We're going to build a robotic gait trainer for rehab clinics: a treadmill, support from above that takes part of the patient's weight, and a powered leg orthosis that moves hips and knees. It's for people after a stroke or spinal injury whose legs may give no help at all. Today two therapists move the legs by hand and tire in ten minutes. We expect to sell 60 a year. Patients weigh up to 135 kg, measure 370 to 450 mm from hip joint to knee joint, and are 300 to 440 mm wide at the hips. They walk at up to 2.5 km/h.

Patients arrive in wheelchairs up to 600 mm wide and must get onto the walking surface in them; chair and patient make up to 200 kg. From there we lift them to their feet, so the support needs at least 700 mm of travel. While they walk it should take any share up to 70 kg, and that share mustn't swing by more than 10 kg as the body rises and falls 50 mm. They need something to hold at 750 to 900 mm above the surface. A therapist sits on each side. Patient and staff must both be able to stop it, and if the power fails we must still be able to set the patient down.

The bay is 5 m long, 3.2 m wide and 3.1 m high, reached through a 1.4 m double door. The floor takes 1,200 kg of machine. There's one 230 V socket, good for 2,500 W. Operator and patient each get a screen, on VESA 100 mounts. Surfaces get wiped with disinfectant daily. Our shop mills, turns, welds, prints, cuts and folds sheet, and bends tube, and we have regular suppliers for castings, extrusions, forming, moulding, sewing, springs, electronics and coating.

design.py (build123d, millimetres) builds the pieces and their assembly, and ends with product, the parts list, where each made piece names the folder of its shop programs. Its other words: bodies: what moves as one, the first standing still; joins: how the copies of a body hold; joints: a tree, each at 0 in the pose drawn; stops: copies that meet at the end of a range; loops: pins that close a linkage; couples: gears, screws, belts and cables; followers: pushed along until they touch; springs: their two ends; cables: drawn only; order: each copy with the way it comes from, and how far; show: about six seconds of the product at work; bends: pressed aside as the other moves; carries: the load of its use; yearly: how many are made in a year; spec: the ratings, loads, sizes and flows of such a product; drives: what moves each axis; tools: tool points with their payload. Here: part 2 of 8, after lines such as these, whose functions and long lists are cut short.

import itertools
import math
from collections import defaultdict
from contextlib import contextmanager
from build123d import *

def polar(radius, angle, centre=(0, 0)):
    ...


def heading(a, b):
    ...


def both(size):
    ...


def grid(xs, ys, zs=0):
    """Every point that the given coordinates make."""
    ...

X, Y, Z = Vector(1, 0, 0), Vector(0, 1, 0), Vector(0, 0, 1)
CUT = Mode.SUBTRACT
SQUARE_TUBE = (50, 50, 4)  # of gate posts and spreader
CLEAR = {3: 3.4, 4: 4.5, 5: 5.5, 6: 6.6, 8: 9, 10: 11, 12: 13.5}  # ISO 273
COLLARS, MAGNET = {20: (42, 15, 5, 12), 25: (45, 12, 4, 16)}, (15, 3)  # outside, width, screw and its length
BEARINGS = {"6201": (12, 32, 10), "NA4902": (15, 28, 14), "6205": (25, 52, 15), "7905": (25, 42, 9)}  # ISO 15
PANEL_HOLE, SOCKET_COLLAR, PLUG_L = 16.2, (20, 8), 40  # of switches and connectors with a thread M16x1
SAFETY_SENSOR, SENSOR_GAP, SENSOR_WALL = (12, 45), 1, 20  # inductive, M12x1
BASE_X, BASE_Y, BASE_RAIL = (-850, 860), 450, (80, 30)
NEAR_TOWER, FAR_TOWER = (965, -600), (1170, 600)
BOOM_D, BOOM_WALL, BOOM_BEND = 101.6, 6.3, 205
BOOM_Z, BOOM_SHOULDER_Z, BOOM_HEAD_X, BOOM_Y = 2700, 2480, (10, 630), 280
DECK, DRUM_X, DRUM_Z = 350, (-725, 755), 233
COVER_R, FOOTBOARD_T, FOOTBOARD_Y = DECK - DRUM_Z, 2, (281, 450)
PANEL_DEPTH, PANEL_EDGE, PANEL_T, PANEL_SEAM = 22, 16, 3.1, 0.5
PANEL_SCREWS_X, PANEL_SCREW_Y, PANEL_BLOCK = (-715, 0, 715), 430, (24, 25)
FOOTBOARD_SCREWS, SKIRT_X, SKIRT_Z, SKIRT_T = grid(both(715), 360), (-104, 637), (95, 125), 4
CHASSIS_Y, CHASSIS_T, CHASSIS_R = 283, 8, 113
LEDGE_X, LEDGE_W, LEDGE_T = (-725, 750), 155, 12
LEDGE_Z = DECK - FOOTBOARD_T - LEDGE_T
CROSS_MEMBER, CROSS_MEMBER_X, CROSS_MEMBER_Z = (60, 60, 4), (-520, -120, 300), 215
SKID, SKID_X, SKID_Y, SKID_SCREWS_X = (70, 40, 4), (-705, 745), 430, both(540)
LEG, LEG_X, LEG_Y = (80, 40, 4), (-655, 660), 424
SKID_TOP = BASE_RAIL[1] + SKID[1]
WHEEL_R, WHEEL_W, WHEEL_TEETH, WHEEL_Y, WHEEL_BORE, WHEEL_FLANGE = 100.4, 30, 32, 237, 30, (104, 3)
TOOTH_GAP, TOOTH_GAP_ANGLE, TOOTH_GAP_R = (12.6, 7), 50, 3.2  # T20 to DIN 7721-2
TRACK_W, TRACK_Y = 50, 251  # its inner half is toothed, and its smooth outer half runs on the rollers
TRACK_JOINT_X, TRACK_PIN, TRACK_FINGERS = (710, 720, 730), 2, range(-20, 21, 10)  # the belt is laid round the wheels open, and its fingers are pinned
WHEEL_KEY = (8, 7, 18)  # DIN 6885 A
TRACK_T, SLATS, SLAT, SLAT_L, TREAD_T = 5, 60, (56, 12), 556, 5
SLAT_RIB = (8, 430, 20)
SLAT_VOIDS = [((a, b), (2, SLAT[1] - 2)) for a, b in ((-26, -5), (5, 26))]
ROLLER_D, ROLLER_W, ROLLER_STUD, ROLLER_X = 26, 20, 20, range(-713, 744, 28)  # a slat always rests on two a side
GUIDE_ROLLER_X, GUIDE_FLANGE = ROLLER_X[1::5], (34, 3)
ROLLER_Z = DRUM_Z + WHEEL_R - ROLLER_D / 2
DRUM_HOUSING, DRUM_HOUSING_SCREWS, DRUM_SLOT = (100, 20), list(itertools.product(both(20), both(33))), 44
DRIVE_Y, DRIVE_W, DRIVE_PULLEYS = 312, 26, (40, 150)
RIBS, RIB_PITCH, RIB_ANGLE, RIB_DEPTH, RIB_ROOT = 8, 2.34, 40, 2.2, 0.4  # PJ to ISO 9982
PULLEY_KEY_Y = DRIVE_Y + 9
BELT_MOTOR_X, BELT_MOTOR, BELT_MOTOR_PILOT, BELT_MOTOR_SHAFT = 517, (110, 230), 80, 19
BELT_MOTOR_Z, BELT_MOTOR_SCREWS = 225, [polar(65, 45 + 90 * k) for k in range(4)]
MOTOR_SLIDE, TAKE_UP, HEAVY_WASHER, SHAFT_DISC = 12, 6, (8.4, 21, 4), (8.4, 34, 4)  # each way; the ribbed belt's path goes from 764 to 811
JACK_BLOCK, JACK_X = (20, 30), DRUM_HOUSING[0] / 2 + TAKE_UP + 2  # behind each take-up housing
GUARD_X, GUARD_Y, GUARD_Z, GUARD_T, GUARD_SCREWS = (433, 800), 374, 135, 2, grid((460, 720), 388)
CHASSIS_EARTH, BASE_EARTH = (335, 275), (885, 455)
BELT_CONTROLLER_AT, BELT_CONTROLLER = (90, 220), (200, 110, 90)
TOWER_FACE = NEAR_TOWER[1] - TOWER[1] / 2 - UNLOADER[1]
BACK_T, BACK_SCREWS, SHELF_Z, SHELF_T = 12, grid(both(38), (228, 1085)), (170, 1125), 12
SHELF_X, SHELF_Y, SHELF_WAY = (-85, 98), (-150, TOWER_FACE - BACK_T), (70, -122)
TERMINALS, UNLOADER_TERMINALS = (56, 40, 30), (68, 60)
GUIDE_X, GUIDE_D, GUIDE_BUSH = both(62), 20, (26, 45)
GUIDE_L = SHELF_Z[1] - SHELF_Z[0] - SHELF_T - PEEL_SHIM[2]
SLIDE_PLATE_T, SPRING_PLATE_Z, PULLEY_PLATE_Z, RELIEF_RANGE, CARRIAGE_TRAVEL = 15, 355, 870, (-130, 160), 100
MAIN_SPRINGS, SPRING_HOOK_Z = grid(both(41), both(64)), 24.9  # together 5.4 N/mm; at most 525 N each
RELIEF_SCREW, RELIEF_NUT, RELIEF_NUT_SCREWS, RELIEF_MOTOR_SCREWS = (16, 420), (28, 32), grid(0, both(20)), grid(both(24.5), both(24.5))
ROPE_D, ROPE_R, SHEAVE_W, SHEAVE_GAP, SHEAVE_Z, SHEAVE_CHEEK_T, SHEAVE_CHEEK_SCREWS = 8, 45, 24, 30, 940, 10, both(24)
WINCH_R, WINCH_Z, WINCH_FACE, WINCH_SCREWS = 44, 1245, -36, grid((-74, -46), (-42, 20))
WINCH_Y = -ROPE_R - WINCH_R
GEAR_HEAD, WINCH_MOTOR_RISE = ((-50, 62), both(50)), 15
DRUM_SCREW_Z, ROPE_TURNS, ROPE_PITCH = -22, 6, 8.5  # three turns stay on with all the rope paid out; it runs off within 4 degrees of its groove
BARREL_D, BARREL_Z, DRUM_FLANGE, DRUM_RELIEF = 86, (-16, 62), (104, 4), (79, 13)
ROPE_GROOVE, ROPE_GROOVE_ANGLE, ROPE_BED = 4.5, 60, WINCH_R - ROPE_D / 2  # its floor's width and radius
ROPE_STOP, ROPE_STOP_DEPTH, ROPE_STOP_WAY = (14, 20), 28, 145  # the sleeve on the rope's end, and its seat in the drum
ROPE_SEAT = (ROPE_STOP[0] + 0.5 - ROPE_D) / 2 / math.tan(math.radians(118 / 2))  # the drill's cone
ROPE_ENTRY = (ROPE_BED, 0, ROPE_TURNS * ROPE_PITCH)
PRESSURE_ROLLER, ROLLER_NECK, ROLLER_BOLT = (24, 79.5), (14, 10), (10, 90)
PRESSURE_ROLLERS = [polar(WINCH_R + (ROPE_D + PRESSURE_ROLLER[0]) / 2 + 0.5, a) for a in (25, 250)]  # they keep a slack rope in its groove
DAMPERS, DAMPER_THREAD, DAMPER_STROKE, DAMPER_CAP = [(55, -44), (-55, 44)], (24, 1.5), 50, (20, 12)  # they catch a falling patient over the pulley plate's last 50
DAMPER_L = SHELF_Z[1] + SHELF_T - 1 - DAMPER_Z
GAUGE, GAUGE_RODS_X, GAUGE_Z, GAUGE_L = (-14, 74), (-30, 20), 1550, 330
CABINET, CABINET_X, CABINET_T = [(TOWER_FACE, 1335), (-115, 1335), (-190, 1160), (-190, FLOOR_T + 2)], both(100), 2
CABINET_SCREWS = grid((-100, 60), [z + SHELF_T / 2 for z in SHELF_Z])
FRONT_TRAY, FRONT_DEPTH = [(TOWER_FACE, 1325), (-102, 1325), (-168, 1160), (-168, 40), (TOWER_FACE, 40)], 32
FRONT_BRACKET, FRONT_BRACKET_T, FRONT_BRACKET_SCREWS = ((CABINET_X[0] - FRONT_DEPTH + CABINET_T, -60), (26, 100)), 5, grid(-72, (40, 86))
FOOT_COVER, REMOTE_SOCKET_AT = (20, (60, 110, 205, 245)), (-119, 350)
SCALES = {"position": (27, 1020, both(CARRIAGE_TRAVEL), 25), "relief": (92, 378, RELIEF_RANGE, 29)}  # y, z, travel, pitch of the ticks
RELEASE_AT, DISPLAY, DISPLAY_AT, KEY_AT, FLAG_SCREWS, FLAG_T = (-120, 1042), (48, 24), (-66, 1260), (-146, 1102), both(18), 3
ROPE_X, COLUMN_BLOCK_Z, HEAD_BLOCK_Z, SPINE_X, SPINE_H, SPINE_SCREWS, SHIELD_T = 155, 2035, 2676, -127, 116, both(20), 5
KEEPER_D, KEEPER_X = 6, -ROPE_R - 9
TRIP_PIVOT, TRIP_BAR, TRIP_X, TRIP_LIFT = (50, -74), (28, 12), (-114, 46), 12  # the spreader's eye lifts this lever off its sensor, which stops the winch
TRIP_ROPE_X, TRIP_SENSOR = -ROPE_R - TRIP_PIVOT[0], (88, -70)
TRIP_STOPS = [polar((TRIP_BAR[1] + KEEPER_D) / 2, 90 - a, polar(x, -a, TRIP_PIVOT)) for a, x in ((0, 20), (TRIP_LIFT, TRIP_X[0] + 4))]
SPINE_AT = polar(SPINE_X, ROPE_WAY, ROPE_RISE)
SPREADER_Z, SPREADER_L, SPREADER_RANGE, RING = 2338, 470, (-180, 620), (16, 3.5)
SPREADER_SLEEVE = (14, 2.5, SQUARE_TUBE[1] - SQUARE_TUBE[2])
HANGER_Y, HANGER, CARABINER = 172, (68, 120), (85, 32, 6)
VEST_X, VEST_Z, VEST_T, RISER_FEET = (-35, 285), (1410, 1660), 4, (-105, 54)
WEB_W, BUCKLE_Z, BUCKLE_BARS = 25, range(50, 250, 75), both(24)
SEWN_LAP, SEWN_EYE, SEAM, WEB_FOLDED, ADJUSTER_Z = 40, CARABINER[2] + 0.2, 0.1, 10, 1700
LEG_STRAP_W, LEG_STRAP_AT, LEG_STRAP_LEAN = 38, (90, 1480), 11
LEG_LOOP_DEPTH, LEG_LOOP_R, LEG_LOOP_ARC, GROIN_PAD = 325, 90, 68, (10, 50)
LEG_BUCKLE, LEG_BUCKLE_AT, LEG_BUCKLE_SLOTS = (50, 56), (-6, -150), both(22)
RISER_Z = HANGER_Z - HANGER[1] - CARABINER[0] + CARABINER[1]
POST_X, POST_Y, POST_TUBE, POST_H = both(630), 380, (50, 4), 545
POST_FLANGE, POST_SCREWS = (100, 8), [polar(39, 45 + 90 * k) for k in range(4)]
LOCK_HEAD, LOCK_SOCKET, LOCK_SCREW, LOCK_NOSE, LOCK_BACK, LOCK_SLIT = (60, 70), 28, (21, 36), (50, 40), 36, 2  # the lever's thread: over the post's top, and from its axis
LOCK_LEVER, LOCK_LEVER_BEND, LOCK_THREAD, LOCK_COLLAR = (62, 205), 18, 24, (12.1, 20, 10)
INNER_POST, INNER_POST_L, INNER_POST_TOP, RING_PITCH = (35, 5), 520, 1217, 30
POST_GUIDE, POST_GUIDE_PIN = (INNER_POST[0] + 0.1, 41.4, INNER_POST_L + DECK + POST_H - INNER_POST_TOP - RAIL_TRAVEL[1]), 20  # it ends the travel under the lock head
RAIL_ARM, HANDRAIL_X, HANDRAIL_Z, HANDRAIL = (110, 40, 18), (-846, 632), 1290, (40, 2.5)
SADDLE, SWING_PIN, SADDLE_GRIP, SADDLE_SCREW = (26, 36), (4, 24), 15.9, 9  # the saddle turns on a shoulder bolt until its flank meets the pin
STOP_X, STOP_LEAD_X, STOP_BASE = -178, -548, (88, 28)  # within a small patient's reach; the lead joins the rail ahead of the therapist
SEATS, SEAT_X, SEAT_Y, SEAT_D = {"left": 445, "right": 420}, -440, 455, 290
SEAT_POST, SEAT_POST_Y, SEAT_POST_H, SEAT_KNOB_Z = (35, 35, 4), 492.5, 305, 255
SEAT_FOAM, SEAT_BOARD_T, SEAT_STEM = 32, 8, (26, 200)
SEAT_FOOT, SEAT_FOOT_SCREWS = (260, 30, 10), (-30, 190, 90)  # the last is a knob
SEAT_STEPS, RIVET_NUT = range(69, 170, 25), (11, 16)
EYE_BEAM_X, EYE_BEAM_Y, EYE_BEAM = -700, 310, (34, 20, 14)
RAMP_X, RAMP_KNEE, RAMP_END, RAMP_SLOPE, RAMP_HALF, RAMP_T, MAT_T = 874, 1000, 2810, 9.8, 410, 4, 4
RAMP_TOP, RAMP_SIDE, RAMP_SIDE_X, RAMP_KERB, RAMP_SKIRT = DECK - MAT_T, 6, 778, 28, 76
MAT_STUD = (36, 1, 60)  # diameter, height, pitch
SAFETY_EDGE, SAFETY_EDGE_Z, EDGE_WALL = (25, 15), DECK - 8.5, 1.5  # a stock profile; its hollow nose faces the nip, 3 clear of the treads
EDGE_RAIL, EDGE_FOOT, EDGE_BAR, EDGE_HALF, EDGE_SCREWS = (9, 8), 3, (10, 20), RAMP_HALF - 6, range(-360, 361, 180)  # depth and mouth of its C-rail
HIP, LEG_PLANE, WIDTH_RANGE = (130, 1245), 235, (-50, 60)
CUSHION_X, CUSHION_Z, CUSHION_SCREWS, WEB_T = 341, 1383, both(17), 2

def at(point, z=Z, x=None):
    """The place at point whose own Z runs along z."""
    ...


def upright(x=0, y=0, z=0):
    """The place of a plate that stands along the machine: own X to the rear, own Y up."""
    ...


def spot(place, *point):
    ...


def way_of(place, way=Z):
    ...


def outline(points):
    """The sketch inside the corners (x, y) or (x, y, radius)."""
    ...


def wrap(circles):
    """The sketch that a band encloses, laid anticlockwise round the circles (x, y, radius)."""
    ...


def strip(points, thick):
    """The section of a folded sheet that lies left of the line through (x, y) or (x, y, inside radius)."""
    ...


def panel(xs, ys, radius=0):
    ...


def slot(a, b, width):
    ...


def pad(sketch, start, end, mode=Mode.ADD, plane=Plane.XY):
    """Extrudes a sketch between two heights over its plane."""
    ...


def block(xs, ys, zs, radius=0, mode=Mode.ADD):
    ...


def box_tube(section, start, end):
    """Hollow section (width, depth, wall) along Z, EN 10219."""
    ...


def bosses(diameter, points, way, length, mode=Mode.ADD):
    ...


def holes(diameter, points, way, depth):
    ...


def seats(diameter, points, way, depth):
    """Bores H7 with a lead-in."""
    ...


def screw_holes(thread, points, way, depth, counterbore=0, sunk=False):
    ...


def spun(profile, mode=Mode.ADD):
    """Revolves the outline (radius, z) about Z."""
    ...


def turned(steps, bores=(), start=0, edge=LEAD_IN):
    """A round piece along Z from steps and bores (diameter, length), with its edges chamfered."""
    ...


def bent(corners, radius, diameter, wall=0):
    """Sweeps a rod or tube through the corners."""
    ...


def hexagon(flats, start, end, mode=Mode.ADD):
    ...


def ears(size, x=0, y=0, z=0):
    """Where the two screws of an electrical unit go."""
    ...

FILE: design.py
def make_chassis_plate():
    with BuildPart() as p:
        pad(slot(*((x, DRUM_Z) for x in DRUM_X), 2 * CHASSIS_R), 0, CHASSIS_T)
        for x in DRUM_X:
            pad(slot((x - math.copysign(TAKE_UP, x), DRUM_Z), (x + math.copysign(CHASSIS_R, x), DRUM_Z), DRUM_SLOT), 0, CHASSIS_T, CUT)
            holes(8, [(x + u, DRUM_Z + v) for u, v in DRUM_HOUSING_SCREWS], Z, CHASSIS_T)
        holes(10, grid(ROLLER_X, ROLLER_Z), Z, CHASSIS_T)
        for (u, v), width in (((0, 0), BELT_MOTOR_PILOT + 0.4), *((point, CLEAR[8]) for point in BELT_MOTOR_SCREWS)):  # the motor slides to tighten its belt
            pad(slot(*((BELT_MOTOR_X + u + shift, BELT_MOTOR_Z + v) for shift in both(MOTOR_SLIDE)), width), 0, CHASSIS_T, CUT)
        holes(5, [*ears(BELT_CONTROLLER, *BELT_CONTROLLER_AT), CHASSIS_EARTH], Z, CHASSIS_T)
        holes(30, [(BELT_MOTOR_X - 130, 160)], Z, CHASSIS_T)  # cable way
    return p.part


def make_cross_member():
    with BuildPart() as p:
        box_tube(CROSS_MEMBER, *both(CHASSIS_Y))
        holes(4.5, [(0, 0)], X, CROSS_MEMBER[0])  # vent
    return p.part


def make_ledge():
    inner = CHASSIS_Y + CHASSIS_T - POST_Y
    with BuildPart() as p:
        block(LEDGE_X, (inner, inner + LEDGE_W), both(LEDGE_T / 2))
        holes(8, [(x + u, v, -LEDGE_T / 2) for x in POST_X for u, v in POST_SCREWS], Z, LEDGE_T)
        screw_holes(6, grid(PANEL_SCREWS_X, PANEL_SCREW_Y - POST_Y, -LEDGE_T / 2), Z, LEDGE_T)
        holes(6, [(x, y - POST_Y, -LEDGE_T / 2) for x, y, _ in GUARD_SCREWS + FOOTBOARD_SCREWS], Z, LEDGE_T)
    return p.part


def make_drive_guard():
    with BuildPart() as p:
        pad(strip([(-CHASSIS_Y - CHASSIS_T - 2, GUARD_Z), (-GUARD_Y, GUARD_Z, GUARD_T), (-GUARD_Y, LEDGE_Z, GUARD_T), (-GUARD_Y - 26, LEDGE_Z)], GUARD_T), *GUARD_X, plane=Plane.YZ)
        tongue = panel((DRUM_X[1], DRUM_X[1] + COVER_R), (GUARD_Z + 5, LEDGE_Z - 7)) & slot(*((x, DRUM_Z) for x in DRUM_X), 2 * COVER_R - 12)
        pad(tongue, GUARD_Y, GUARD_Y + GUARD_T, plane=Plane.XZ)  # it closes the footboard's nose
        screw_holes(6, [(x, -y, LEDGE_Z) for x, y, _ in GUARD_SCREWS], -Z, GUARD_T)
    return p.part


def make_guard_end():
    with BuildPart() as p:
        block((-GUARD_Y - GUARD_T, -CHASSIS_Y - CHASSIS_T - 2), (GUARD_Z - GUARD_T, LEDGE_Z - 2), (-GUARD_T, 0), 2 * GUARD_T)
        block((-CHASSIS_Y - ROLLER_STUD - 1, 0), (ROLLER_Z - 12, DECK), (-GUARD_T, 0), GUARD_T, CUT)  # it slides out past the rollers' nuts
    return p.part


def make_chassis_leg():
    with BuildPart() as p:
        box_tube(LEG, 0, LEDGE_Z - SKID_TOP)
        holes(4.5, [(0, 0, 120)], X, LEG[0])  # vent
    return p.part


def make_skid():
    with BuildPart() as p:
        box_tube(SKID, *SKID_X)
        screw_holes(10, grid(0, SKID[1] / 2, SKID_SCREWS_X), -Y, SKID[1], SKID[2])
        holes(RIVET_NUT[0], [(-SKID[0] / 2, 0, SEAT_X + x) for x in SEAT_FOOT_SCREWS], X, SKID[0])
    return p.part


def make_rivet_nut():
    d, length = RIVET_NUT
    with BuildPart() as p:
        turned([(d + 0.08, length)], [(8, length)], start=-length, edge=0.2)
    return p.part


def make_toe_guard():
    with BuildPart() as p:
        pad(outline([polar(COVER_R + 12, 228), (SKID_X[0] - DRUM_X[0], SKID_TOP + 14 - DRUM_Z), (SKID_X[0] - DRUM_X[0], BASE_RAIL[1] + 10 - DRUM_Z), (110, BASE_RAIL[1] + 10 - DRUM_Z), (110, SKID_TOP + 14 - DRUM_Z), (30, SKID_TOP + 20 - DRUM_Z), (30, -COVER_R + 20), polar(COVER_R - 20, 228)]), *both(1.5))
        pad(slot((0, 0), (200, 0), 2 * COVER_R + 2), *both(1.5), CUT)
    return p.part


def make_drum_wheel():
    (mouth, deep), flank = TOOTH_GAP, math.tan(math.radians(TOOTH_GAP_ANGLE / 2))
    half = [(WHEEL_R - deep, mouth / 2 - deep * flank, TOOTH_GAP_R), (WHEEL_R + 2, mouth / 2 + 2 * flank)]
    gap = outline([*((x, -y, *r) for x, y, *r in half), *half[::-1]])
    with BuildPart() as p:
        Cylinder(WHEEL_R, WHEEL_W)
        pad(Sketch([Rot(0, 0, 360 * k / WHEEL_TEETH) * gap for k in range(WHEEL_TEETH)]), *both(WHEEL_W / 2), CUT)
        bosses(2 * WHEEL_FLANGE[0], [(0, 0, WHEEL_W / 2)], -Z, WHEEL_FLANGE[1])
        holes(44, [(*polar(58, 60 * k + 30), -WHEEL_W / 2) for k in range(6)], Z, WHEEL_W)
        seats(WHEEL_BORE, [(0, 0, WHEEL_W / 2)], -Z, WHEEL_W)
        add(keyway(WHEEL_BORE, WHEEL_KEY, *both(WHEEL_W / 2)), mode=CUT)
    return p.part


def keyway(bore, key, start, end):
    """The room of a hub's keyway toward +X, DIN 6885."""
    return Solid.make_box(bore / 2 + key[1] / 2 - 0.2, key[0], end - start, Plane((0, -key[0] / 2, start)))


def key_seat(d, z, key=WHEEL_KEY):
    """A shaft's keyseat toward +X, DIN 6885."""
    pad(slot(*((0, z + s * (key[2] - key[0]) / 2) for s in both(1)), key[0]), d / 2 - key[1] / 2 - 0.5, d, CUT, Plane.YZ)


def make_key(key):
    with BuildPart() as p:
        pad(slot(*((0, s * (key[2] - key[0]) / 2) for s in both(1)), key[0] + 0.03), -key[1] / 2 - 0.5, key[1] / 2 - 0.5, plane=Plane.YZ)
    return p.part


def make_drum_shaft(driven):
    inner, outer = WHEEL_Y - WHEEL_W / 2, CHASSIS_Y + CHASSIS_T
    bore, _, width = BEARINGS["6205"]
    end = DRIVE_Y + WHEEL_KEY[2] + 2 - outer if driven else width
    with BuildPart() as p:  # wheel seats r6, bearing seats k5
        turned([(bore + 0.01, width), (WHEEL_BORE + 0.04, outer - inner), (35, 2 * inner), (WHEEL_BORE + 0.04, outer - inner), (bore + 0.01, end)], start=-outer - width)
        for y in both(WHEEL_Y):
            key_seat(WHEEL_BORE, y)
        if driven:
            key_seat(bore, PULLEY_KEY_Y)
            holes(8, [(0, 0, outer + end)], -Z, 22)
    return p.part


def make_drum_housing(take_up):
    _, outside, width = BEARINGS["6205"]
    with BuildPart() as p:
        turned([DRUM_HOUSING], [(outside, width), (outside - 6, DRUM_HOUSING[1] - width)])
        if take_up:  # its jack screw shifts it along these slots, to tighten and true the tracks
            pad(Sketch([slot((x - TAKE_UP, y), (x + TAKE_UP, y), HEAVY_WASHER[0]) for x, y in DRUM_HOUSING_SCREWS]), 0, DRUM_HOUSING[1], CUT)
        else:
            screw_holes(8, [(*s, DRUM_HOUSING[1]) for s in DRUM_HOUSING_SCREWS], -Z, DRUM_HOUSING[1], 8)
    return p.part


def make_jack_block():
    side, high = JACK_BLOCK
    with BuildPart() as p:
        block((0, side), both(high / 2), (0, side))
        holes(8, [(0, 0, side / 2)], X, side)
    return p.part


def rib_grooves(d):
    """The grooves of the ribbed belt in a rim that begins at the origin."""
    root, flank = d / 2 - RIB_DEPTH, math.tan(math.radians(RIB_ANGLE / 2))
    half = [(root, RIB_ROOT / 2), (d / 2 + 0.2, RIB_ROOT / 2 + (RIB_DEPTH + 0.2) * flank)]
    for k in range(RIBS):
        z = DRIVE_W / 2 + (k - (RIBS - 1) / 2) * RIB_PITCH
        spun([*((r, z - w) for r, w in half), *((r, z + w) for r, w in half[::-1])], CUT)


def make_drum_pulley():
    with BuildPart() as p:
        turned([(DRIVE_PULLEYS[1], DRIVE_W)], [(25.03, DRIVE_W)])
        rib_grooves(DRIVE_PULLEYS[1])
        add(keyway(25, WHEEL_KEY, 0, DRIVE_W), mode=CUT)
    return p.part


def make_flywheel():
    with BuildPart() as p:
        turned([(DRIVE_PULLEYS[0], DRIVE_W + 14), (130, 16)], [(BELT_MOTOR_SHAFT, DRIVE_W + 30)])
        rib_grooves(DRIVE_PULLEYS[0])
        holes(8, [(0, 0, DRIVE_W + 7)], X, DRIVE_PULLEYS[0])
    return p.part


def make_belt_motor():
    width, length = BELT_MOTOR
    with BuildPart() as p:
        block(both(width / 2), both(width / 2), (-length + 40, 0), 8)
        turned([(90, length), (BELT_MOTOR_PILOT, 4)], start=-length)
        holes(BELT_MOTOR_SHAFT + 0.1, [(0, 0, 4)], -Z, 104)
        holes(8, BELT_MOTOR_SCREWS, -Z, 16)
    return p.part


def make_belt_motor_rotor():
    with BuildPart() as p:
        turned([(BELT_MOTOR_SHAFT, 185)], start=-100)
        block((BELT_MOTOR_SHAFT / 2 - 1.5, 10), both(10), (50, 85), mode=CUT)
    return p.part


def make_belt(first, second, centres, thick, width):
    with BuildPart() as p:
        pad(wrap([(0, 0, first / 2 + thick), (centres, 0, second / 2 + thick)]), *both(width / 2))
        pad(wrap([(0, 0, first / 2), (centres, 0, second / 2)]), *both(width / 2), CUT)
    return p.part


def track_pins():
    return grid(TRACK_JOINT_X, WHEEL_R + TRACK_T / 2, -TRACK_W / 2)


def make_track():
    band, tips = make_belt(2 * WHEEL_R, 2 * WHEEL_R, DRUM_X[1] - DRUM_X[0], TRACK_T, TRACK_W), (TRACK_JOINT_X[0] - 10, TRACK_JOINT_X[-1] + 10)
    edges, back_face = (-TRACK_W / 2, *TRACK_FINGERS, TRACK_W / 2), (WHEEL_R + TRACK_T - 1, WHEEL_R + TRACK_T)
    with BuildPart() as p:
        add(band)
        with Locations(*slat_places()):
            Cylinder(2, 2 * TRACK_T + 1, mode=CUT)
        holes(TRACK_PIN, track_pins(), Z, TRACK_W)
        for z in TRACK_FINGERS:
            block(tips, back_face, [z + v for v in both(PANEL_SEAM / 2)], mode=CUT)
        for x, zs in zip(itertools.cycle(tips), zip(edges, edges[1:])):
            block([x + v for v in both(PANEL_SEAM / 2)], back_face, zs, mode=CUT)
    return p.part


def slat_places():
    """The slats' seats round a track, whose own X runs from the front drum to the rear one; each seat's Z points outward."""
    radius, straight, places = WHEEL_R + TRACK_T, DRUM_X[1] - DRUM_X[0], []
    for k in range(SLATS // 2):
        run = (k + 0.5) * 2 * (straight + math.pi * radius) / SLATS
        places.append(Pos(min(run, straight), 0) * Rot(0, 0, -math.degrees(max(run - straight, 0) / radius)) * at((0, radius, 0), Y, X))
    return places + [Pos(straight, 0) * Rot(0, 0, 180) * p for p in places]


def make_slat():
    with BuildPart() as p:
        pad(panel(both(SLAT[0] / 2), (0, SLAT[1]), 1), *both(SLAT_L / 2), plane=Plane.XZ)
        for void in SLAT_VOIDS:
            pad(panel(*void, 1), *both(SLAT_L / 2), CUT, Plane.XZ)
        block(both(SLAT_RIB[0] / 2), both(SLAT_RIB[1] / 2), (-SLAT_RIB[2], 0))
        screw_holes(4, grid(0, both(TRACK_Y)), Z, SLAT[1])
    return p.part


def make_tread():
    with BuildPart() as p:
        block(both(SLAT[0] / 2 + 1), both(SLAT_L / 2), (0, TREAD_T))
        holes(8, grid(0, both(TRACK_Y)), Z, TREAD_T)
    return p.part


def make_track_roller(flanged):
    stand = CHASSIS_Y - TRACK_Y - TRACK_W / 2
    steps = [(20, stand - GUIDE_FLANGE[1] - 1), GUIDE_FLANGE, (ROLLER_D, ROLLER_W + 1)] if flanged else [(20, stand), (ROLLER_D, ROLLER_W)]
    with BuildPart() as p:
        turned([(10, ROLLER_STUD), *steps], start=-ROLLER_STUD)
        hexagon(6, stand + ROLLER_W - 5, stand + ROLLER_W, CUT)
    return p.part


def make_footboard(side):
    front, rear, low, inside = DRUM_X[0] - COVER_R, DRUM_X[1] + COVER_R, DRUM_Z - COVER_R, COVER_R - FOOTBOARD_T
    with BuildPart() as p:
        pad(strip([(DRUM_X[1] - 15, low), (rear, low, inside), (rear, DECK, inside), (front, DECK, inside), (front, low, inside), (DRUM_X[0] + 15, low)], FOOTBOARD_T), *sorted(side * (POST_Y - y) for y in FOOTBOARD_Y))
        screw_holes(8, [(x + u, DECK, v) for x in POST_X for u, v in POST_SCREWS], -Y, FOOTBOARD_T)
        screw_holes(6, grid(PANEL_SCREWS_X, DECK, side * (POST_Y - PANEL_SCREW_Y)), -Y, FOOTBOARD_T)
        screw_holes(6, [(x, DECK, side * (POST_Y - y)) for x, y, _ in FOOTBOARD_SCREWS], -Y, FOOTBOARD_T)
    return p.part


def panel_body(wall=0):
    """The side panel's outside, or what lies a wall inside it."""
    with BuildPart() as p:
        pad(slot(*((x, 0) for x in DRUM_X), 2 * (COVER_R - wall)), 0, PANEL_DEPTH - wall)
        draft(p.faces().filter_by(Plane.XY, reverse=True), Plane.XY, 4)
        fillet(p.edges().group_by(Axis.Z)[-1], PANEL_EDGE - wall)
    return p.part


def make_side_panel():
    outside, inside = panel_body(), panel_body(PANEL_T)
    with BuildPart() as p:
        add(outside)
        add(inside, mode=CUT)
    return p.part


def make_panel_skirt():
    with BuildPart() as p:
        block(SKIRT_X, SKIRT_Z, both(SKIRT_T / 2), 3)
    return p.part


def make_panel_block():
    reach = FOOTBOARD_Y[1] + PANEL_SEAM + PANEL_DEPTH - PANEL_T - PANEL_SCREW_Y
    with BuildPart() as p:
        block(both(PANEL_BLOCK[0] / 2), (-12, reach), (-PANEL_BLOCK[1], 0))
        block(both(PANEL_BLOCK[0]), (14, reach), (-PANEL_EDGE, 0), mode=CUT)
        holes(6, [(0, 0)], -Z, PANEL_BLOCK[1])
    return p.part


# ---- Unloader

def make_unloader_back():
    with BuildPart() as p:
        block(both(80), (SHELF_Z[0] - 15, SHELF_Z[1] + SHELF_T + 15), (0, BACK_T), 8)
        screw_holes(8, BACK_SCREWS, Z, BACK_T)
    return p.part


def shelf():
    block(SHELF_X, SHELF_Y, (0, SHELF_T), 6)
    screw_holes(8, grid(GUIDE_X, 0), Z, SHELF_T)
    holes(5, [(SHELF_X[1], y, SHELF_T / 2) for y in sorted({s[0] for s in CABINET_SCREWS})], -X, 14)
    holes(30, [SHELF_WAY], Z, SHELF_T)  # cable way
    holes(6, FRONT_BRACKET_SCREWS, Z, SHELF_T)


def make_lower_shelf():
    with BuildPart() as p:
        shelf()
        holes(50.5, [(0, 0)], Z, SHELF_T)
        screw_holes(5, RELIEF_MOTOR_SCREWS, Z, SHELF_T)
    return p.part


def make_upper_shelf():
    with BuildPart() as p:
        shelf()
        holes(22, [(0, ROPE_R)], Z, SHELF_T)
        pad(slot((-10, -ROPE_R), (18, -ROPE_R), 22), 0, SHELF_T, CUT)
        holes(9, [GAUGE], Z, SHELF_T)
        holes(DAMPER_THREAD[0], DAMPERS, Z, SHELF_T)
        holes(5, [(UNLOADER_TERMINALS[0], y) for y, *_ in ears(TERMINALS, UNLOADER_TERMINALS[1])], Z, SHELF_T)
        screw_holes(6, grid(GAUGE_RODS_X, GAUGE[1]), Z, SHELF_T)
        screw_holes(8, [(x, WINCH_Y + y) for x, y, _ in WINCH_SCREWS], Z, SHELF_T)
    return p.part


def make_guide_rod():
    with BuildPart() as p:
        turned([(GUIDE_D, GUIDE_L)], [(8, 20), (0, GUIDE_L - 40), (8, 20)])
    return p.part


def slide_plate():
    half = [(-SHELF_X[0] + 3, -32, 8), (-SHELF_X[0] + 3, 32, 8), (52, 90, 12), (-52, 90, 12)]
    pad(outline(half + [(-x, -y, r) for x, y, r in half]), 0, SLIDE_PLATE_T)
    seats(GUIDE_BUSH[0], grid(GUIDE_X, 0, SLIDE_PLATE_T), -Z, SLIDE_PLATE_T)
    holes(8, MAIN_SPRINGS, Z, SLIDE_PLATE_T)
    holes(5, grid(SHELF_X[0] - 3, FLAG_SCREWS, SLIDE_PLATE_T / 2), X, 14)


def make_spring_plate():
    with BuildPart() as p:
        slide_plate()
        seats(RELIEF_NUT[0] + 0.05, [(0, 0, SLIDE_PLATE_T)], -Z, SLIDE_PLATE_T)
        holes(5, RELIEF_NUT_SCREWS, Z, SLIDE_PLATE_T)
    return p.part


def make_pulley_plate():
    with BuildPart() as p:
        slide_plate()
        screw_holes(6, grid(both((SHEAVE_GAP + SHEAVE_CHEEK_T) / 2), SHEAVE_CHEEK_SCREWS), Z, SLIDE_PLATE_T)
        holes(6, [GAUGE], Z, SLIDE_PLATE_T)
    return p.part


def make_sheave_cheek():
    foot = PULLEY_PLATE_Z + SLIDE_PLATE_T - SHEAVE_Z
    with BuildPart() as p:
        pad(wrap([(0, 0, 18), (-40, foot, 0), (40, foot, 0)]), 0, SHEAVE_CHEEK_T)
        holes(12.05, [(0, 0)], Z, SHEAVE_CHEEK_T)
        holes(6, grid(SHEAVE_CHEEK_SCREWS, foot, SHEAVE_CHEEK_T / 2), Y, 20)
    return p.part


def make_sheave():
    _, outside, width = BEARINGS["6201"]
    groove = (ROPE_D + 1) / 2
    with BuildPart() as p:
        turned([(2 * ROPE_R + 10, SHEAVE_W)], [(outside - 0.03, width), (outside - 4, SHEAVE_W - 2 * width), (outside - 0.03, width)], start=-SHEAVE_W / 2)
        revolve(Plane.XZ * slot((ROPE_R + 0.5, 0), (2 * ROPE_R, 0), 2 * groove), Axis.Z, mode=CUT)
    return p.part


def make_spring_eye():
    with BuildPart() as p:
        turned([(8, 13), (20, 6)], start=-13)
        with Locations(at((0, 0, 18.1), X)):
            Torus(14, 4)
    return p.part


def make_relief_motor():
    with BuildPart() as p:
        block(both(30), both(30), (-135, 0), 4)
        bosses(50, [(0, 0)], Z, 3)
        holes(RELIEF_SCREW[0] + 0.1, [(0, 0, 3)], -Z, 83)
        holes(5, RELIEF_MOTOR_SCREWS, -Z, 12)
    return p.part


def make_relief_nut():
    with BuildPart() as p:
        turned([RELIEF_NUT, (50, 10)], [(RELIEF_SCREW[0] + 0.1, RELIEF_NUT[1] + 10)], start=-RELIEF_NUT[1])
        screw_holes(5, RELIEF_NUT_SCREWS, Z, 10)
    return p.part


def make_winch_motor():
    foot, middle = SHELF_Z[1] + SHELF_T - WINCH_Z, WINCH_FACE - 30
    with BuildPart() as p:
        pad(panel(*GEAR_HEAD, 30), WINCH_FACE - 60, WINCH_FACE, plane=Plane.YZ)
        block((SHELF_X[0], WINCH_FACE), both(52), (foot, -20), 4)
        bosses(58, [(middle, 0, WINCH_MOTOR_RISE)], Y, 195)
        holes(25.1, [(WINCH_FACE, 0)], -X, 50)
        holes(8, [(WINCH_FACE, *c) for c in PRESSURE_ROLLERS], -X, 16)
        holes(8, [(x, y, foot) for x, y, _ in WINCH_SCREWS], Z, 18)
    return p.part


def make_winch_shaft():
    with BuildPart() as p:  # with its key
        turned([(25, 125)], start=WINCH_FACE - 50)
        block((0, 15.5), both(WHEEL_KEY[0] / 2), both(25))
    return p.part


def rope_anchor():
    """The cone seat in the winch drum that the rope's stop sleeve bears on: own Z along the rope's end, own X outward."""
    return at(ROPE_ENTRY, polar(1, ROPE_STOP_WAY), polar(1, ROPE_STOP_WAY - 90)) * Pos(0, 0, ROPE_STOP_DEPTH)


def make_rope_stop():
    d, length = ROPE_STOP
    with BuildPart() as p:
        spun([(ROPE_D / 2, -ROPE_SEAT), (d / 2, -0.15), (d / 2, length), (ROPE_D / 2, length)])
    return p.part


def make_winch_drum(grooved=True):
    (low, high), anchor, deep = BARREL_Z, rope_anchor(), BARREL_D / 2 + 0.2 - ROPE_BED
    steps = [DRUM_FLANGE, DRUM_RELIEF, (BARREL_D, high - low)]
    length = sum(v for _, v in steps)
    half = [(ROPE_BED, ROPE_GROOVE / 2), (ROPE_BED + deep, ROPE_GROOVE / 2 + deep * math.tan(math.radians(ROPE_GROOVE_ANGLE / 2)))]
    turn = Solid.sweep(Plane.XZ * outline([*((r, -z) for r, z in half), *half[::-1]]), Edge.make_helix(ROPE_PITCH, ROPE_PITCH, ROPE_BED), is_frenet=True)
    with BuildPart() as p:
        turned(steps, [(25.03, length)], start=high - length)
        holes(8, [(0, 0, DRUM_SCREW_Z)], -X, WINCH_R)
        holes(ROPE_D + 1, [spot(anchor)], -way_of(anchor), BARREL_D)
        holes(ROPE_STOP[0] + 0.5, [spot(anchor)], way_of(anchor), BARREL_D)
        holes(6, [spot(anchor, 0, 0, ROPE_STOP[1] / 4)], way_of(anchor, X), WINCH_R)
        add(keyway(25, WHEEL_KEY, high - length, high), mode=CUT)
        if grooved:
            with Locations(anchor):
                Cone(ROPE_D / 2, ROPE_STOP[0] / 2 + 0.25, ROPE_SEAT, align=(Align.CENTER, Align.CENTER, Align.MAX), mode=CUT)
            for k in range(math.floor(low / ROPE_PITCH) - 1, math.ceil(high / ROPE_PITCH)):
                add(Pos(0, 0, k * ROPE_PITCH) * turn, mode=CUT)
    return p.part


def make_pressure_roller():
    with BuildPart() as p:
        turned([ROLLER_NECK, PRESSURE_ROLLER], [(ROLLER_BOLT[0] + 0.2, ROLLER_NECK[1] + PRESSURE_ROLLER[1])])
    return p.part


def make_damper():
    low = DAMPER_CAP[1] + DAMPER_STROKE
    with BuildPart() as p:
        turned([(DAMPER_THREAD[0], DAMPER_L - low)], [(8.05, 6), (14.05, DAMPER_STROKE + 6), (0, DAMPER_L - low - DAMPER_STROKE - 12)], start=low)
    return p.part


def make_damper_rod():
    with BuildPart() as p:
        turned([DAMPER_CAP, (8, DAMPER_STROKE + 6), (14, 6)])
    return p.part


def make_position_flag():
    (y, z, *_), foot = SCALES["position"], PULLEY_PLATE_Z
    with BuildPart() as p:
        pad(outline([(-28, foot, 3), (28, foot, 3), (28, foot + 20, 3), (y - 12, foot + 40, 3), (y - 12, z - 4, 2), (y + 8, z - 4, 2), (y + 8, z + 4, 2), (y - 28, z + 4, 3), (-28, foot + 30, 10)]), 0, FLAG_T)
        screw_holes(5, grid(FLAG_SCREWS, foot + SLIDE_PLATE_T / 2), Z, FLAG_T)
    return p.part


def make_relief_flag():
    (y, z, *_), foot = SCALES["relief"], SPRING_PLATE_Z + SLIDE_PLATE_T / 2
    with BuildPart() as p:
        pad(wrap([*((x, foot, 9) for x in FLAG_SCREWS), (y + 6, z, 4)]), 0, FLAG_T)
        screw_holes(5, grid(FLAG_SCREWS, foot), Z, FLAG_T)
    return p.part


def make_gauge_rod():
    length = GAUGE_Z - SHELF_Z[1] - SHELF_T
    with BuildPart() as p:
        bosses(12, [(0, 0)], Z, length)
        holes(6, [(0, 0)], Z, 15)
        holes(6, [(0, 0, length)], -Z, 15)
    return p.part

def make_gauge_bridge():
    with BuildPart() as p:
        pad(slot(*((x, GAUGE[1]) for x in GAUGE_RODS_X), 28), 0, 10)
        screw_holes(6, grid(GAUGE_RODS_X, GAUGE[1], 10), -Z, 10, sunk=True)
        holes(12, [GAUGE], Z, 10)
    return p.part


def make_position_gauge():
    with BuildPart() as p:
        turned([(12, 10), (18, 60), (25, GAUGE_L - 60)], [(6.1, 250), (0, GAUGE_L - 240)], start=-10)
        with Locations(upright(z=GAUGE_L + 14)):
            Torus(15, 2.5)
    return p.part


def make_cabinet_wrap():
    with BuildPart() as p:
        pad(strip([CABINET[0], *((*c, 3) for c in CABINET[1:-1]), CABINET[-1]], CABINET_T), *CABINET_X)
        pad(panel((ROPE_R - 16, TOWER_FACE + 20), (GAUGE_RODS_X[0] - 10, GAUGE_RODS_X[1] + 10), 8), -CABINET[0][1], 10 - CABINET[0][1], CUT, Plane.XZ)
    return p.part


def cabinet_inside(play):
    return Face(offset(outline([*CABINET, (TOWER_FACE, CABINET[-1][1])]), -CABINET_T - play, kind=Kind.INTERSECTION, mode=Mode.PRIVATE).wire())


def make_cabinet_wall(window):
    inside = cabinet_inside(PANEL_SEAM if window else 0)
    with BuildPart() as p:
        pad(inside, 0, CABINET_T)
        fillet(p.edges().filter_by(Axis.Z), 4)
        if window:
            pad(outline([(y + 8, z + math.copysign(8, 600 - z), 5) for y, z in FRONT_TRAY]), 0, CABINET_T, CUT)
        else:
            screw_holes(5, CABINET_SCREWS, Z, CABINET_T)
            pad(slot((60, 60), (TOWER_FACE, 60), 36), 0, CABINET_T, CUT)  # cable way
    return p.part


def tray(corners, thick, depth):
    """A sheet on XY through anticlockwise corners, folded up along every edge but the last."""
    bend = 2 * thick
    ways = [heading(a, b) for a, b in zip(corners, corners[1:])]
    inner = [polar(bend / math.cos(math.radians((b - a) % 360 / 2)), a + (b - a) % 360 / 2 + 90, c) for c, a, b in zip(corners, ways[:1] + ways, ways + ways[-1:])]
    pad(outline(inner), 0, thick)
    for a, b in zip(inner, inner[1:]):
        edge = Plane(origin=a, x_dir=polar(1, heading(a, b) + 90), z_dir=Vector(b) - Vector(a))
        pad(strip([(-bend, depth), (-bend, 0, thick), (0, 0)], thick), 0.5, math.dist(a, b) - 0.5, plane=edge)


def make_cabinet_front():
    with BuildPart() as p:
        tray(FRONT_TRAY, CABINET_T, FRONT_DEPTH)
        for y, z, (low, high), pitch in SCALES.values():
            pad(slot((y, z + low), (y, z + high), 9), 0, CABINET_T, CUT)
            pad(Sketch([slot((y - 20, z + k), (y - 11, z + k), 2) for k in range(low, high + 1, pitch)]), 0, CABINET_T, CUT)
        holes(PANEL_HOLE, [RELEASE_AT, KEY_AT, REMOTE_SOCKET_AT], Z, CABINET_T)
        block(*((c - v / 2, c + v / 2) for c, v in zip(DISPLAY_AT, DISPLAY)), (0, CABINET_T), 1, CUT)
    return p.part


def make_front_bracket():
    with BuildPart() as p:
        block(*FRONT_BRACKET, (0, FRONT_BRACKET_T))
        screw_holes(6, FRONT_BRACKET_SCREWS, Z, FRONT_BRACKET_T)
    return p.part


def make_foot_cover():
    (rise, heights), flank = FOOT_COVER, FRONT_TRAY[2][0]
    with BuildPart() as p:
        pad(outline([(flank - out, z, 8 if out else 0) for out, z in zip((0, rise, rise, 0), heights)][::-1]), 0, FRONT_DEPTH)
    return p.part


def make_brake_release():
    with BuildPart() as p:
        turned([(10, 10), (16, 28), (24, 8), (10, 24)], start=-38)
        with Locations((0, 0, 45)):
            Sphere(19)
    return p.part


def make_lowering_button():
    with BuildPart() as p:
        turned([(14, 12), (16, 12), (28, 5), (16, 4)], start=-24)
    return p.part


def make_relief_display():
    with BuildPart() as p:
        block(*(both(v / 2 + 3) for v in DISPLAY), (0, 3), 2)
        block(*(both(v / 2 - 0.1) for v in DISPLAY), (-16, 0), 1)
        pad(outline([(s * x, z) for s, run in ((1, 1), (-1, -1)) for x, z in ((DISPLAY[0] / 2 + 0.5, -CABINET_T), (DISPLAY[0] / 2 - 0.5, -8))[::run]]), *both(4), plane=Plane.XZ)
    return p.part


def make_remote(width, length, keys, magnets):
    with BuildPart() as p:
        block(both(width / 2), both(length / 2), (0, 22), 8)
        fillet(p.edges().group_by(Axis.Z)[-1], 4)
        bosses(26, [(0, length / 2 - 30 - 56 * k) for k in range(keys)], Z, 23.5)
        holes(MAGNET[0] + 0.2, grid(0, magnets), Z, MAGNET[1])
    return p.part


def make_block_lug():
    reach = math.dist(SPINE_AT, NEAR_TOWER)
    with BuildPart() as p:
        pad(wrap([(0, 0, 15), (reach - 12, -28, 0), (reach - 12, 28, 0)]), 0, 8)
        holes(BOOM_D, [(reach, 0)], Z, 8)
        screw_holes(10, [(0, 0)], Z, 8)
    return p.part


def make_block_spine():
    with BuildPart() as p:
        Box(SHEAVE_GAP, SPINE_H, SHEAVE_GAP)
        holes(6, grid(0, SPINE_SCREWS, -SHEAVE_GAP / 2), Z, SHEAVE_GAP)
        for s in both(1):
            holes(10, [(0, s * SPINE_H / 2)], -s * Y, 29)
    return p.part


def make_block_shield():
    back = SPINE_X - SHEAVE_GAP / 2
    with BuildPart() as p:
        pad(outline([(back, -SPINE_H / 2, 3), (-25, -SPINE_H / 2 - 6, 130), (34, 0, 12), (-25, SPINE_H / 2 + 6, 130), (back, SPINE_H / 2, 3)]), *both(SHIELD_T / 2))
        block((back, SPINE_X + 70), (SPINE_H / 2, SPINE_H), both(SHIELD_T), mode=CUT)
        block((back, SPINE_X + 70), (-SPINE_H, -SPINE_H / 2), both(SHIELD_T), mode=CUT)
        holes(12.05, [(-ROPE_R, 0, -SHIELD_T)], Z, 2 * SHIELD_T)
        screw_holes(6, grid(SPINE_X, SPINE_SCREWS, -SHIELD_T), Z, 2 * SHIELD_T)
    return p.part


def make_head_cheek():
    top = BOOM_Z + BOOM_D / 2 - HEAD_BLOCK_Z
    with BuildPart() as p:
        pad(wrap([(*TRIP_STOPS[1], 9), (*TRIP_PIVOT, 12), (*TRIP_SENSOR, 13), (65, top, 0), (-65, top, 0)]), *both(SHIELD_T / 2))
        for d, points in ((12.2, [(0, 0)]), (KEEPER_D + 0.2, [(KEEPER_X, 0), *TRIP_STOPS]), (8, [TRIP_PIVOT]), (SAFETY_SENSOR[0], [TRIP_SENSOR])):
            holes(d, [(*c, -SHIELD_T) for c in points], Z, 2 * SHIELD_T)
    return p.part


def make_trip_lever():
    wide, thick = TRIP_BAR
    with BuildPart() as p:
        block(TRIP_X, both(thick / 2), both(wide / 2))
        holes(8.1, [(0, 0, -wide / 2)], Z, wide)
        holes(2 * ROPE_D + 2, [(TRIP_ROPE_X, -thick / 2)], Y, thick)
    return p.part


def make_rope_keeper():
    with BuildPart() as p:  # keeps the slack rope in its groove
        Cylinder(KEEPER_D / 2, SHEAVE_GAP + 2 * SHIELD_T + 4)
    return p.part


# ---- Spreader and harness

def make_spreader():
    with BuildPart() as p:
        box_tube(SQUARE_TUBE, *both(SPREADER_L / 2))
        screw_holes(8, grid(0, -SQUARE_TUBE[1] / 2, (-HANGER_Y, 0, HANGER_Y)), Y, SQUARE_TUBE[1])
        for places, way in ((both(HANGER_Y), Y), (0, -Y)):
            holes(SPREADER_SLEEVE[0] + 0.5, grid(0, 0, places), way, SQUARE_TUBE[1])
    return p.part


def make_spreader_sleeve():
    d, wall, length = SPREADER_SLEEVE
    with BuildPart() as p:  # the eye bolt clamps through it
        bosses(d, [(0, 0)], Z, length)
        holes(d - 2 * wall, [(0, 0)], Z, length)
    return p.part


def make_eye_bolt():
    with BuildPart() as p:
        turned([(8, 62), (17, 5)], start=-62)
        with Locations(upright(z=6 + RING[0])):
            Torus(*RING)
    return p.part


def bite(inside):
    """How far from a ring's centre a folded strap bears on it."""
    return math.sqrt(inside ** 2 - WEB_FOLDED ** 2 / 4)


def sewn_eye(tip, way):
    """The last corners of a strap that runs toward way, turns right round a bar at tip, and is sewn back on itself."""
    radius = (SEWN_EYE - WEB_T) / 2 - SEAM
    corners = [(0, 0, radius), (0, SEWN_EYE, radius), (-10, SEWN_EYE, 4), (-24, SEAM, 4), (-24 - SEWN_LAP, SEAM)]
    return [(*polar(u, way, polar(v, way - 90, tip)), *r) for u, v, *r in corners]


def webbing(widths):
    """Trims a strap along X to its widths (x, width)."""
    pad(outline([*((x, -w / 2) for x, w in widths), *((x, w / 2) for x, w in widths[::-1])]), *both(WEB_W), Mode.INTERSECT, Plane.XZ)


def make_hanger_strap():
    top, low, half = bite(RING[0] - RING[1]), math.hypot(*HANGER) - bite((CARABINER[1] - CARABINER[2]) / 2), RING[1] + SEAM
    middle, slope, radius = (top + low) / 2, (WEB_T + SEAM) / (low - top), half - WEB_T / 2 - 2 * SEAM
    inner, outer = middle + SEWN_LAP / 2, middle - SEWN_LAP / 2
    with BuildPart() as p:
        pad(strip([(inner, slope * (inner - top) - half), (top, -half, radius), (top, half, radius), (low, half, radius), (low, -half, radius), (outer, slope * (outer - low) - half)], WEB_T), *both(WEB_W))
        webbing([(0, WEB_FOLDED), (top + 8, WEB_FOLDED), (top + 28, WEB_W), (low - 28, WEB_W), (low - 8, WEB_FOLDED), (low + 8, WEB_FOLDED)])
    return p.part


def make_cross_strap():
    half, drop = HANGER
    with BuildPart() as p:
        pad(outline([(s * (y * half / drop + 10), -y, 1) for s, ys in ((1, (drop - 32, drop - 32 - WEB_W)), (-1, (drop - 32 - WEB_W, drop - 32))) for y in ys]), *both(WEB_T / 2))
    return p.part


def make_carabiner():
    length, width, wire = CARABINER
    with BuildPart() as p:
        pad(slot((0, -width / 2), (0, width / 2 - length), width + wire), *both(wire / 2))
        pad(slot((0, -width / 2), (0, width / 2 - length), width - wire), *both(wire / 2), CUT)
        fillet(p.edges().filter_by(Axis.Z, reverse=True), wire / 2 - 0.1)
    return p.part


def make_riser_strap():
    top, low = bite((CARABINER[1] - CARABINER[2]) / 2), RISER_Z - VEST_Z[1] + 90
    with BuildPart() as p:
        pad(strip([(low, -SEWN_EYE / 2), *sewn_eye((top, -SEWN_EYE / 2), 180)], WEB_T), *both(WEB_W))
        webbing([(0, WEB_FOLDED), (top + 28, WEB_FOLDED), (top + 44, WEB_W), (low, WEB_W)])
    return p.part


def make_strap_adjuster():
    with BuildPart() as p:
        block(both(14), both(WEB_W / 2 + 5), both(3), 4)
        block(both(14), both(WEB_W / 2 + 0.2), both(WEB_T / 2), mode=CUT)
        for xs in ((-10, -2), (2, 10)):
            block(xs, both(WEB_W / 2 + 0.2), both(3), mode=CUT)
    return p.part


def make_leg_strap():
    back, (x, z) = VEST_X[1] - VEST_T - WEB_T, LEG_BUCKLE_AT
    seat = HIP[0] + LEG_LOOP_R * math.tan(math.radians(LEG_LOOP_ARC / 2))
    rise = (back - seat) * math.tan(math.radians(LEG_LOOP_ARC))
    with BuildPart() as p:  # from the vest's back under the pelvis to its buckle
        pad(strip([(back, 0), (back, rise - LEG_LOOP_DEPTH, 60), (seat, -LEG_LOOP_DEPTH, LEG_LOOP_R), (x, -LEG_LOOP_DEPTH, 80), *sewn_eye((x, z + LEG_BUCKLE_SLOTS[0]), 90)], WEB_T), *both(LEG_STRAP_W / 2))
    return p.part


def make_buckle_tab():
    front, x, z = VEST_X[0] + VEST_T, LEG_BUCKLE_AT[0] + SEWN_EYE, LEG_BUCKLE_AT[1] + LEG_BUCKLE_SLOTS[1]
    with BuildPart() as p:
        pad(strip([(front, 35), (front, -30, 10), (x, z + SEWN_LAP + 30, 10), *sewn_eye((x, z), -90)], WEB_T), *both(LEG_STRAP_W / 2))
    return p.part


def make_leg_buckle():
    (wide, long), thick = LEG_BUCKLE, CARABINER[2]
    with BuildPart() as p:
        block(both(wide / 2), both(long / 2), both(thick / 2), 5)
        for y in LEG_BUCKLE_SLOTS:
            bar = y + math.copysign(thick / 2, y)
            block(both(LEG_STRAP_W / 2 + 0.5), sorted((bar, y - math.copysign(6, y))), both(thick), mode=CUT)
            bosses(thick - 0.2, [(-LEG_STRAP_W / 2 - 0.5, bar - math.copysign(0.1, y))], X, LEG_STRAP_W + 1)
        holes(14, grid(both(wide / 2 + 2), 0, -thick), Z, 2 * thick)
    return p.part


def make_hoop(inside, thick, width, angle):
    """A pad or strap round Z, its middle toward -X."""
    with BuildPart() as p:
        revolve(Rot(0, 0, 180 - angle / 2) * (Plane.XZ * panel((inside, inside + thick), both(width / 2))), Axis.Z, angle)
    return p.part


def make_harness_vest():
    wide = HANGER_Y + SEWN_EYE / 2
    half = [(VEST_X[1], wide, 58), (VEST_X[0], wide, 58), (VEST_X[0], BUCKLE_BARS[1] + 5)]
    with BuildPart() as p:
        pad(strip([*((x, -y, *r) for x, y, *r in half[::-1]), *half], VEST_T), 0, VEST_Z[1] - VEST_Z[0])
    return p.part


def make_buckle_strap():
    with BuildPart() as p:
        block(both(100), both(19), (-WEB_T, 0), 2)
        for x in BUCKLE_BARS:
            block((x - 3, x + 3), both(12), (-WEB_T, 0), 2, CUT)
    return p.part


def make_buckle():
    with BuildPart() as p:
        block(both(38), both(23), (0, 11), 6)
        holes(22, grid(8, both(28)), Z, 11)
        for x in BUCKLE_BARS:
            block((x - 3, x + 3), both(12), (-WEB_T, 0), 2)
        block(both(BUCKLE_BARS[1] + 3), both(19), (-WEB_T - 3, -WEB_T))
    return p.part


# ---- Handrails, seats and ramp

def make_post_flange():
    with BuildPart() as p:
        bosses(POST_FLANGE[0], [(0, 0)], Z, POST_FLANGE[1])
        holes(POST_TUBE[0] + 0.4, [(0, 0)], Z, POST_FLANGE[1])
        screw_holes(8, POST_SCREWS, Z, POST_FLANGE[1])
    return p.part


def make_post_tube():
    with BuildPart() as p:
        bosses(POST_TUBE[0], [(0, 0, 1)], Z, POST_H - 1)
        holes(POST_TUBE[0] - 2 * POST_TUBE[1], [(0, 0)], Z, POST_H)
        holes(8.1, [(0, 0, POST_H - LOCK_SOCKET / 2)], -X, POST_TUBE[0])  # takes the end of the lock head's set screw
    return p.part


def make_lock_head(slit=True):
    (d, high), (nose, wide) = LOCK_HEAD, LOCK_NOSE
    with BuildPart() as p:  # own X is up; the lever draws the slit bore shut round the inner post
        pad(wrap([(0, 0, d / 2), (6 - LOCK_BACK, 5, 6), (6 - LOCK_BACK, -5, 6)]), -LOCK_SOCKET, high - LOCK_SOCKET, plane=Plane.YZ)
        pad(panel((0, nose), both(wide / 2), 3), -LOCK_SOCKET, high - LOCK_SOCKET, plane=Plane.YZ)
        fillet(p.edges().filter_by(Axis.X).filter_by_position(Axis.Y, d / 4, d / 2), 8)
        holes(INNER_POST[0] + 0.1, [(0, 0)], X, high)
        seats(POST_TUBE[0] + 0.3, [(-LOCK_SOCKET, 0)], X, LOCK_SOCKET)
        screw_holes(12, [LOCK_SCREW], Z, wide)
        holes(12, [LOCK_SCREW], -Z, wide)
        holes(8, [(-LOCK_SOCKET / 2, 0)], -Y, d)
        if slit:
            block((-LOCK_SOCKET, high), (0, nose), both(LOCK_SLIT / 2), mode=CUT)
    return p.part


def lock_lever_line():
    out, down = LOCK_LEVER
    return [(-LOCK_NOSE[1] / 2, 0, 0), (out, 0, 0), (out, 0, -down)]


def make_lock_lever():
    with BuildPart() as p:
        bent(lock_lever_line(), LOCK_LEVER_BEND, 12)
    return p.part


def make_inner_post():
    d, wall = INNER_POST
    lock = DECK + POST_H + LOCK_SCREW[0] - INNER_POST_TOP
    with BuildPart() as p:
        bosses(d, [(0, 0)], -Z, INNER_POST_L)
        holes(d - 2 * wall, [(0, 0)], -Z, INNER_POST_L)
        for z in range(-RING_PITCH, lock + RING_PITCH, -RING_PITCH):
            spun([(d / 2 - 0.8, z - 3), (d, z - 3), (d, z), (d / 2 - 0.8, z)], CUT)
        holes(10, [(0, -d, POST_GUIDE_PIN - INNER_POST_L)], Y, 2 * d)
    return p.part


def make_post_guide():
    bore, outside, length = POST_GUIDE
    with BuildPart() as p:
        turned([(outside, length)], [(bore, length)])
        holes(10, [(0, -outside, POST_GUIDE_PIN)], Y, 2 * outside)
    return p.part


def swing_pins():
    """Where the pin stands in the crank of a left and of a right rail."""
    beside = (SADDLE[0] + SWING_PIN[0]) / 2
    return grid(beside - RAIL_ARM[0], (beside, -beside))


def make_rail_arm():
    reach, width, thick = RAIL_ARM
    with BuildPart() as p:
        block((-reach - width / 2, width / 2), both(width / 2), (0, thick))
        holes(10.05, [(-reach, 0)], Z, thick)
        holes(18, [(-reach, 0)], Z, thick - SADDLE_GRIP)
        holes(SWING_PIN[0], swing_pins(), Z, thick)
    return p.part


def make_rail_saddle():
    drop = HANDRAIL_Z - INNER_POST_TOP - RAIL_ARM[2]
    with BuildPart() as p:
        block(both(SADDLE[0] / 2), (-drop, 0), both(SADDLE[1] / 2))
        Cylinder(HANDRAIL[0] / 2, 40, mode=CUT)
        holes(8, [(0, -drop)], Y, 19)
        holes(6, [(-SADDLE[0] / 2, SADDLE_SCREW - drop)], X, SADDLE[0])
    return p.part


def make_handrail():
    with BuildPart() as p:
        bosses(HANDRAIL[0], [(0, 0, HANDRAIL_X[0])], Z, HANDRAIL_X[1] - HANDRAIL_X[0])
        holes(HANDRAIL[0] - 2 * HANDRAIL[1], [(0, 0, HANDRAIL_X[0])], Z, HANDRAIL_X[1] - HANDRAIL_X[0])
    return p.part


def make_rail_plug():
    with BuildPart() as p:
        turned([(HANDRAIL[0] - 2 * HANDRAIL[1] + 0.08, 14), (HANDRAIL[0], 5)], start=-14, edge=1.5)  # its ribs, which bend over
    return p.part


def make_stop_base():
    with BuildPart() as p:
        block(both(STOP_BASE[0] / 2), both(STOP_BASE[0] / 2), (HANDRAIL[0] / 2 + 2, HANDRAIL[0] / 2 + STOP_BASE[1]), 26)
        bosses(HANDRAIL[0] + 7, [(-14, 0)], X, 28)
        holes(HANDRAIL[0], [(-14, 0)], X, 28)
        block(both(14), both(HANDRAIL[0] / 2 - 0.7), (-HANDRAIL[0], 0), mode=CUT)
    return p.part


def make_stop_housing():
    with BuildPart() as p:
        block(both(STOP_BASE[0] / 2), both(STOP_BASE[0] / 2), (0, 36), 34)
        fillet(p.edges().group_by(Axis.Z)[-1], 6)
    return p.part


def make_stop_mushroom():
    with BuildPart() as p:
        spun([(0, 0), (30, 0), (30, 4), (45, 4), (45, 46, 38), (0, 46)])
    return p.part


def make_seat_foot():
    with BuildPart() as p:
        block((-40, SEAT_FOOT[0] - 40), both(SEAT_FOOT[1] / 2), both(SEAT_FOOT[2] / 2))
        screw_holes(8, grid(SEAT_FOOT_SCREWS, 0, -SEAT_FOOT[2] / 2), Z, SEAT_FOOT[2])
    return p.part


def make_seat_post():
    with BuildPart() as p:
        box_tube(SEAT_POST, 0, SEAT_POST_H)
        screw_holes(8, [(0, 0, SEAT_KNOB_Z)], X, SEAT_POST[0])
    return p.part


def make_seat_stem():
    with BuildPart() as p:
        block(both(SEAT_STEM[0] / 2), both(SEAT_STEM[0] / 2), (-SEAT_STEM[1], 0), 4)
        holes(8, [(SEAT_STEM[0] / 2, 0, -z) for z in SEAT_STEPS], -X, SEAT_STEM[0])  # the knob screws into one of these
        holes(10, [(0, 0)], -Z, 30)
    return p.part


def make_seat_board():
    with BuildPart() as p:
        bosses(SEAT_D - 6, [(0, 0)], Z, SEAT_BOARD_T)
        screw_holes(10, [(0, SEAT_POST_Y - SEAT_Y, SEAT_BOARD_T)], -Z, SEAT_BOARD_T, sunk=True)
    return p.part


def make_seat_cushion():
    with BuildPart() as p:  # skinned foam
        spun([(0, 0), (SEAT_D / 2, 0), (SEAT_D / 2 - 1.5, SEAT_FOAM, 14), (0, SEAT_FOAM)])
    return p.part


def make_light_barrier():
    with BuildPart() as p:
        block(both(EYE_BEAM[0] / 2), both(EYE_BEAM[1] / 2), (0, EYE_BEAM[2]), 3)
        holes(6, [(0, -EYE_BEAM[1] / 2, EYE_BEAM[2] - 4)], Y, 1)
        holes(MAGNET[0] + 0.2, [(0, 0)], Z, MAGNET[1])
    return p.part


def on_ramp(x, above=0):
    """The point at x that lies so far above the ramp's deck."""
    return x, RAMP_TOP + above - max(x - RAMP_KNEE, 0) * math.tan(math.radians(RAMP_SLOPE))


def make_ramp_deck():
    with BuildPart() as p:
        pad(strip([(RAMP_END + 90, RAMP_T), (*on_ramp(RAMP_END + 10), 8), (*on_ramp(RAMP_KNEE), 8), on_ramp(RAMP_X)], RAMP_T), *both(RAMP_HALF))
    return p.part


def make_ramp_mat():
    d, high, pitch = MAT_STUD
    half, slope = RAMP_HALF - 6, math.dist(on_ramp(RAMP_KNEE), on_ramp(RAMP_END))
    across = [k * pitch for k in range(-(half // pitch), half // pitch + 1)]
    with BuildPart() as p:
        pad(strip([on_ramp(RAMP_X), (*on_ramp(RAMP_KNEE), 8 + RAMP_T), on_ramp(RAMP_END)], MAT_T - high), *both(half))
        for way, up, length in ((180, 90, RAMP_KNEE - RAMP_X), (-RAMP_SLOPE, 90 - RAMP_SLOPE, slope)):
            bosses(d, [(*polar(s, way, polar(high, up, on_ramp(RAMP_KNEE))), z) for s in range(pitch // 2, int(length - d / 2), pitch) for z in across], Vector(polar(1, up)), MAT_T - high)
    return p.part


def make_edge_bar():
    thick, high = EDGE_BAR
    with BuildPart() as p:
        block((0, thick), (DECK - SAFETY_EDGE_Z - high, DECK - SAFETY_EDGE_Z), both(RAMP_HALF))
        holes(4, grid(0, 0, EDGE_SCREWS), X, thick)
    return p.part


def make_edge_rail():
    (deep, mouth), half = EDGE_RAIL, SAFETY_EDGE[1] / 2
    with BuildPart() as p:
        block((-deep, 0), both(half), both(EDGE_HALF))
        block((EDGE_WALL - deep, -EDGE_WALL), both(half - EDGE_WALL), both(EDGE_HALF), mode=CUT)
        block((-deep, -EDGE_WALL), both(mouth / 2), both(EDGE_HALF), mode=CUT)
        screw_holes(4, grid(0, 0, EDGE_SCREWS), -X, EDGE_WALL)
    return p.part
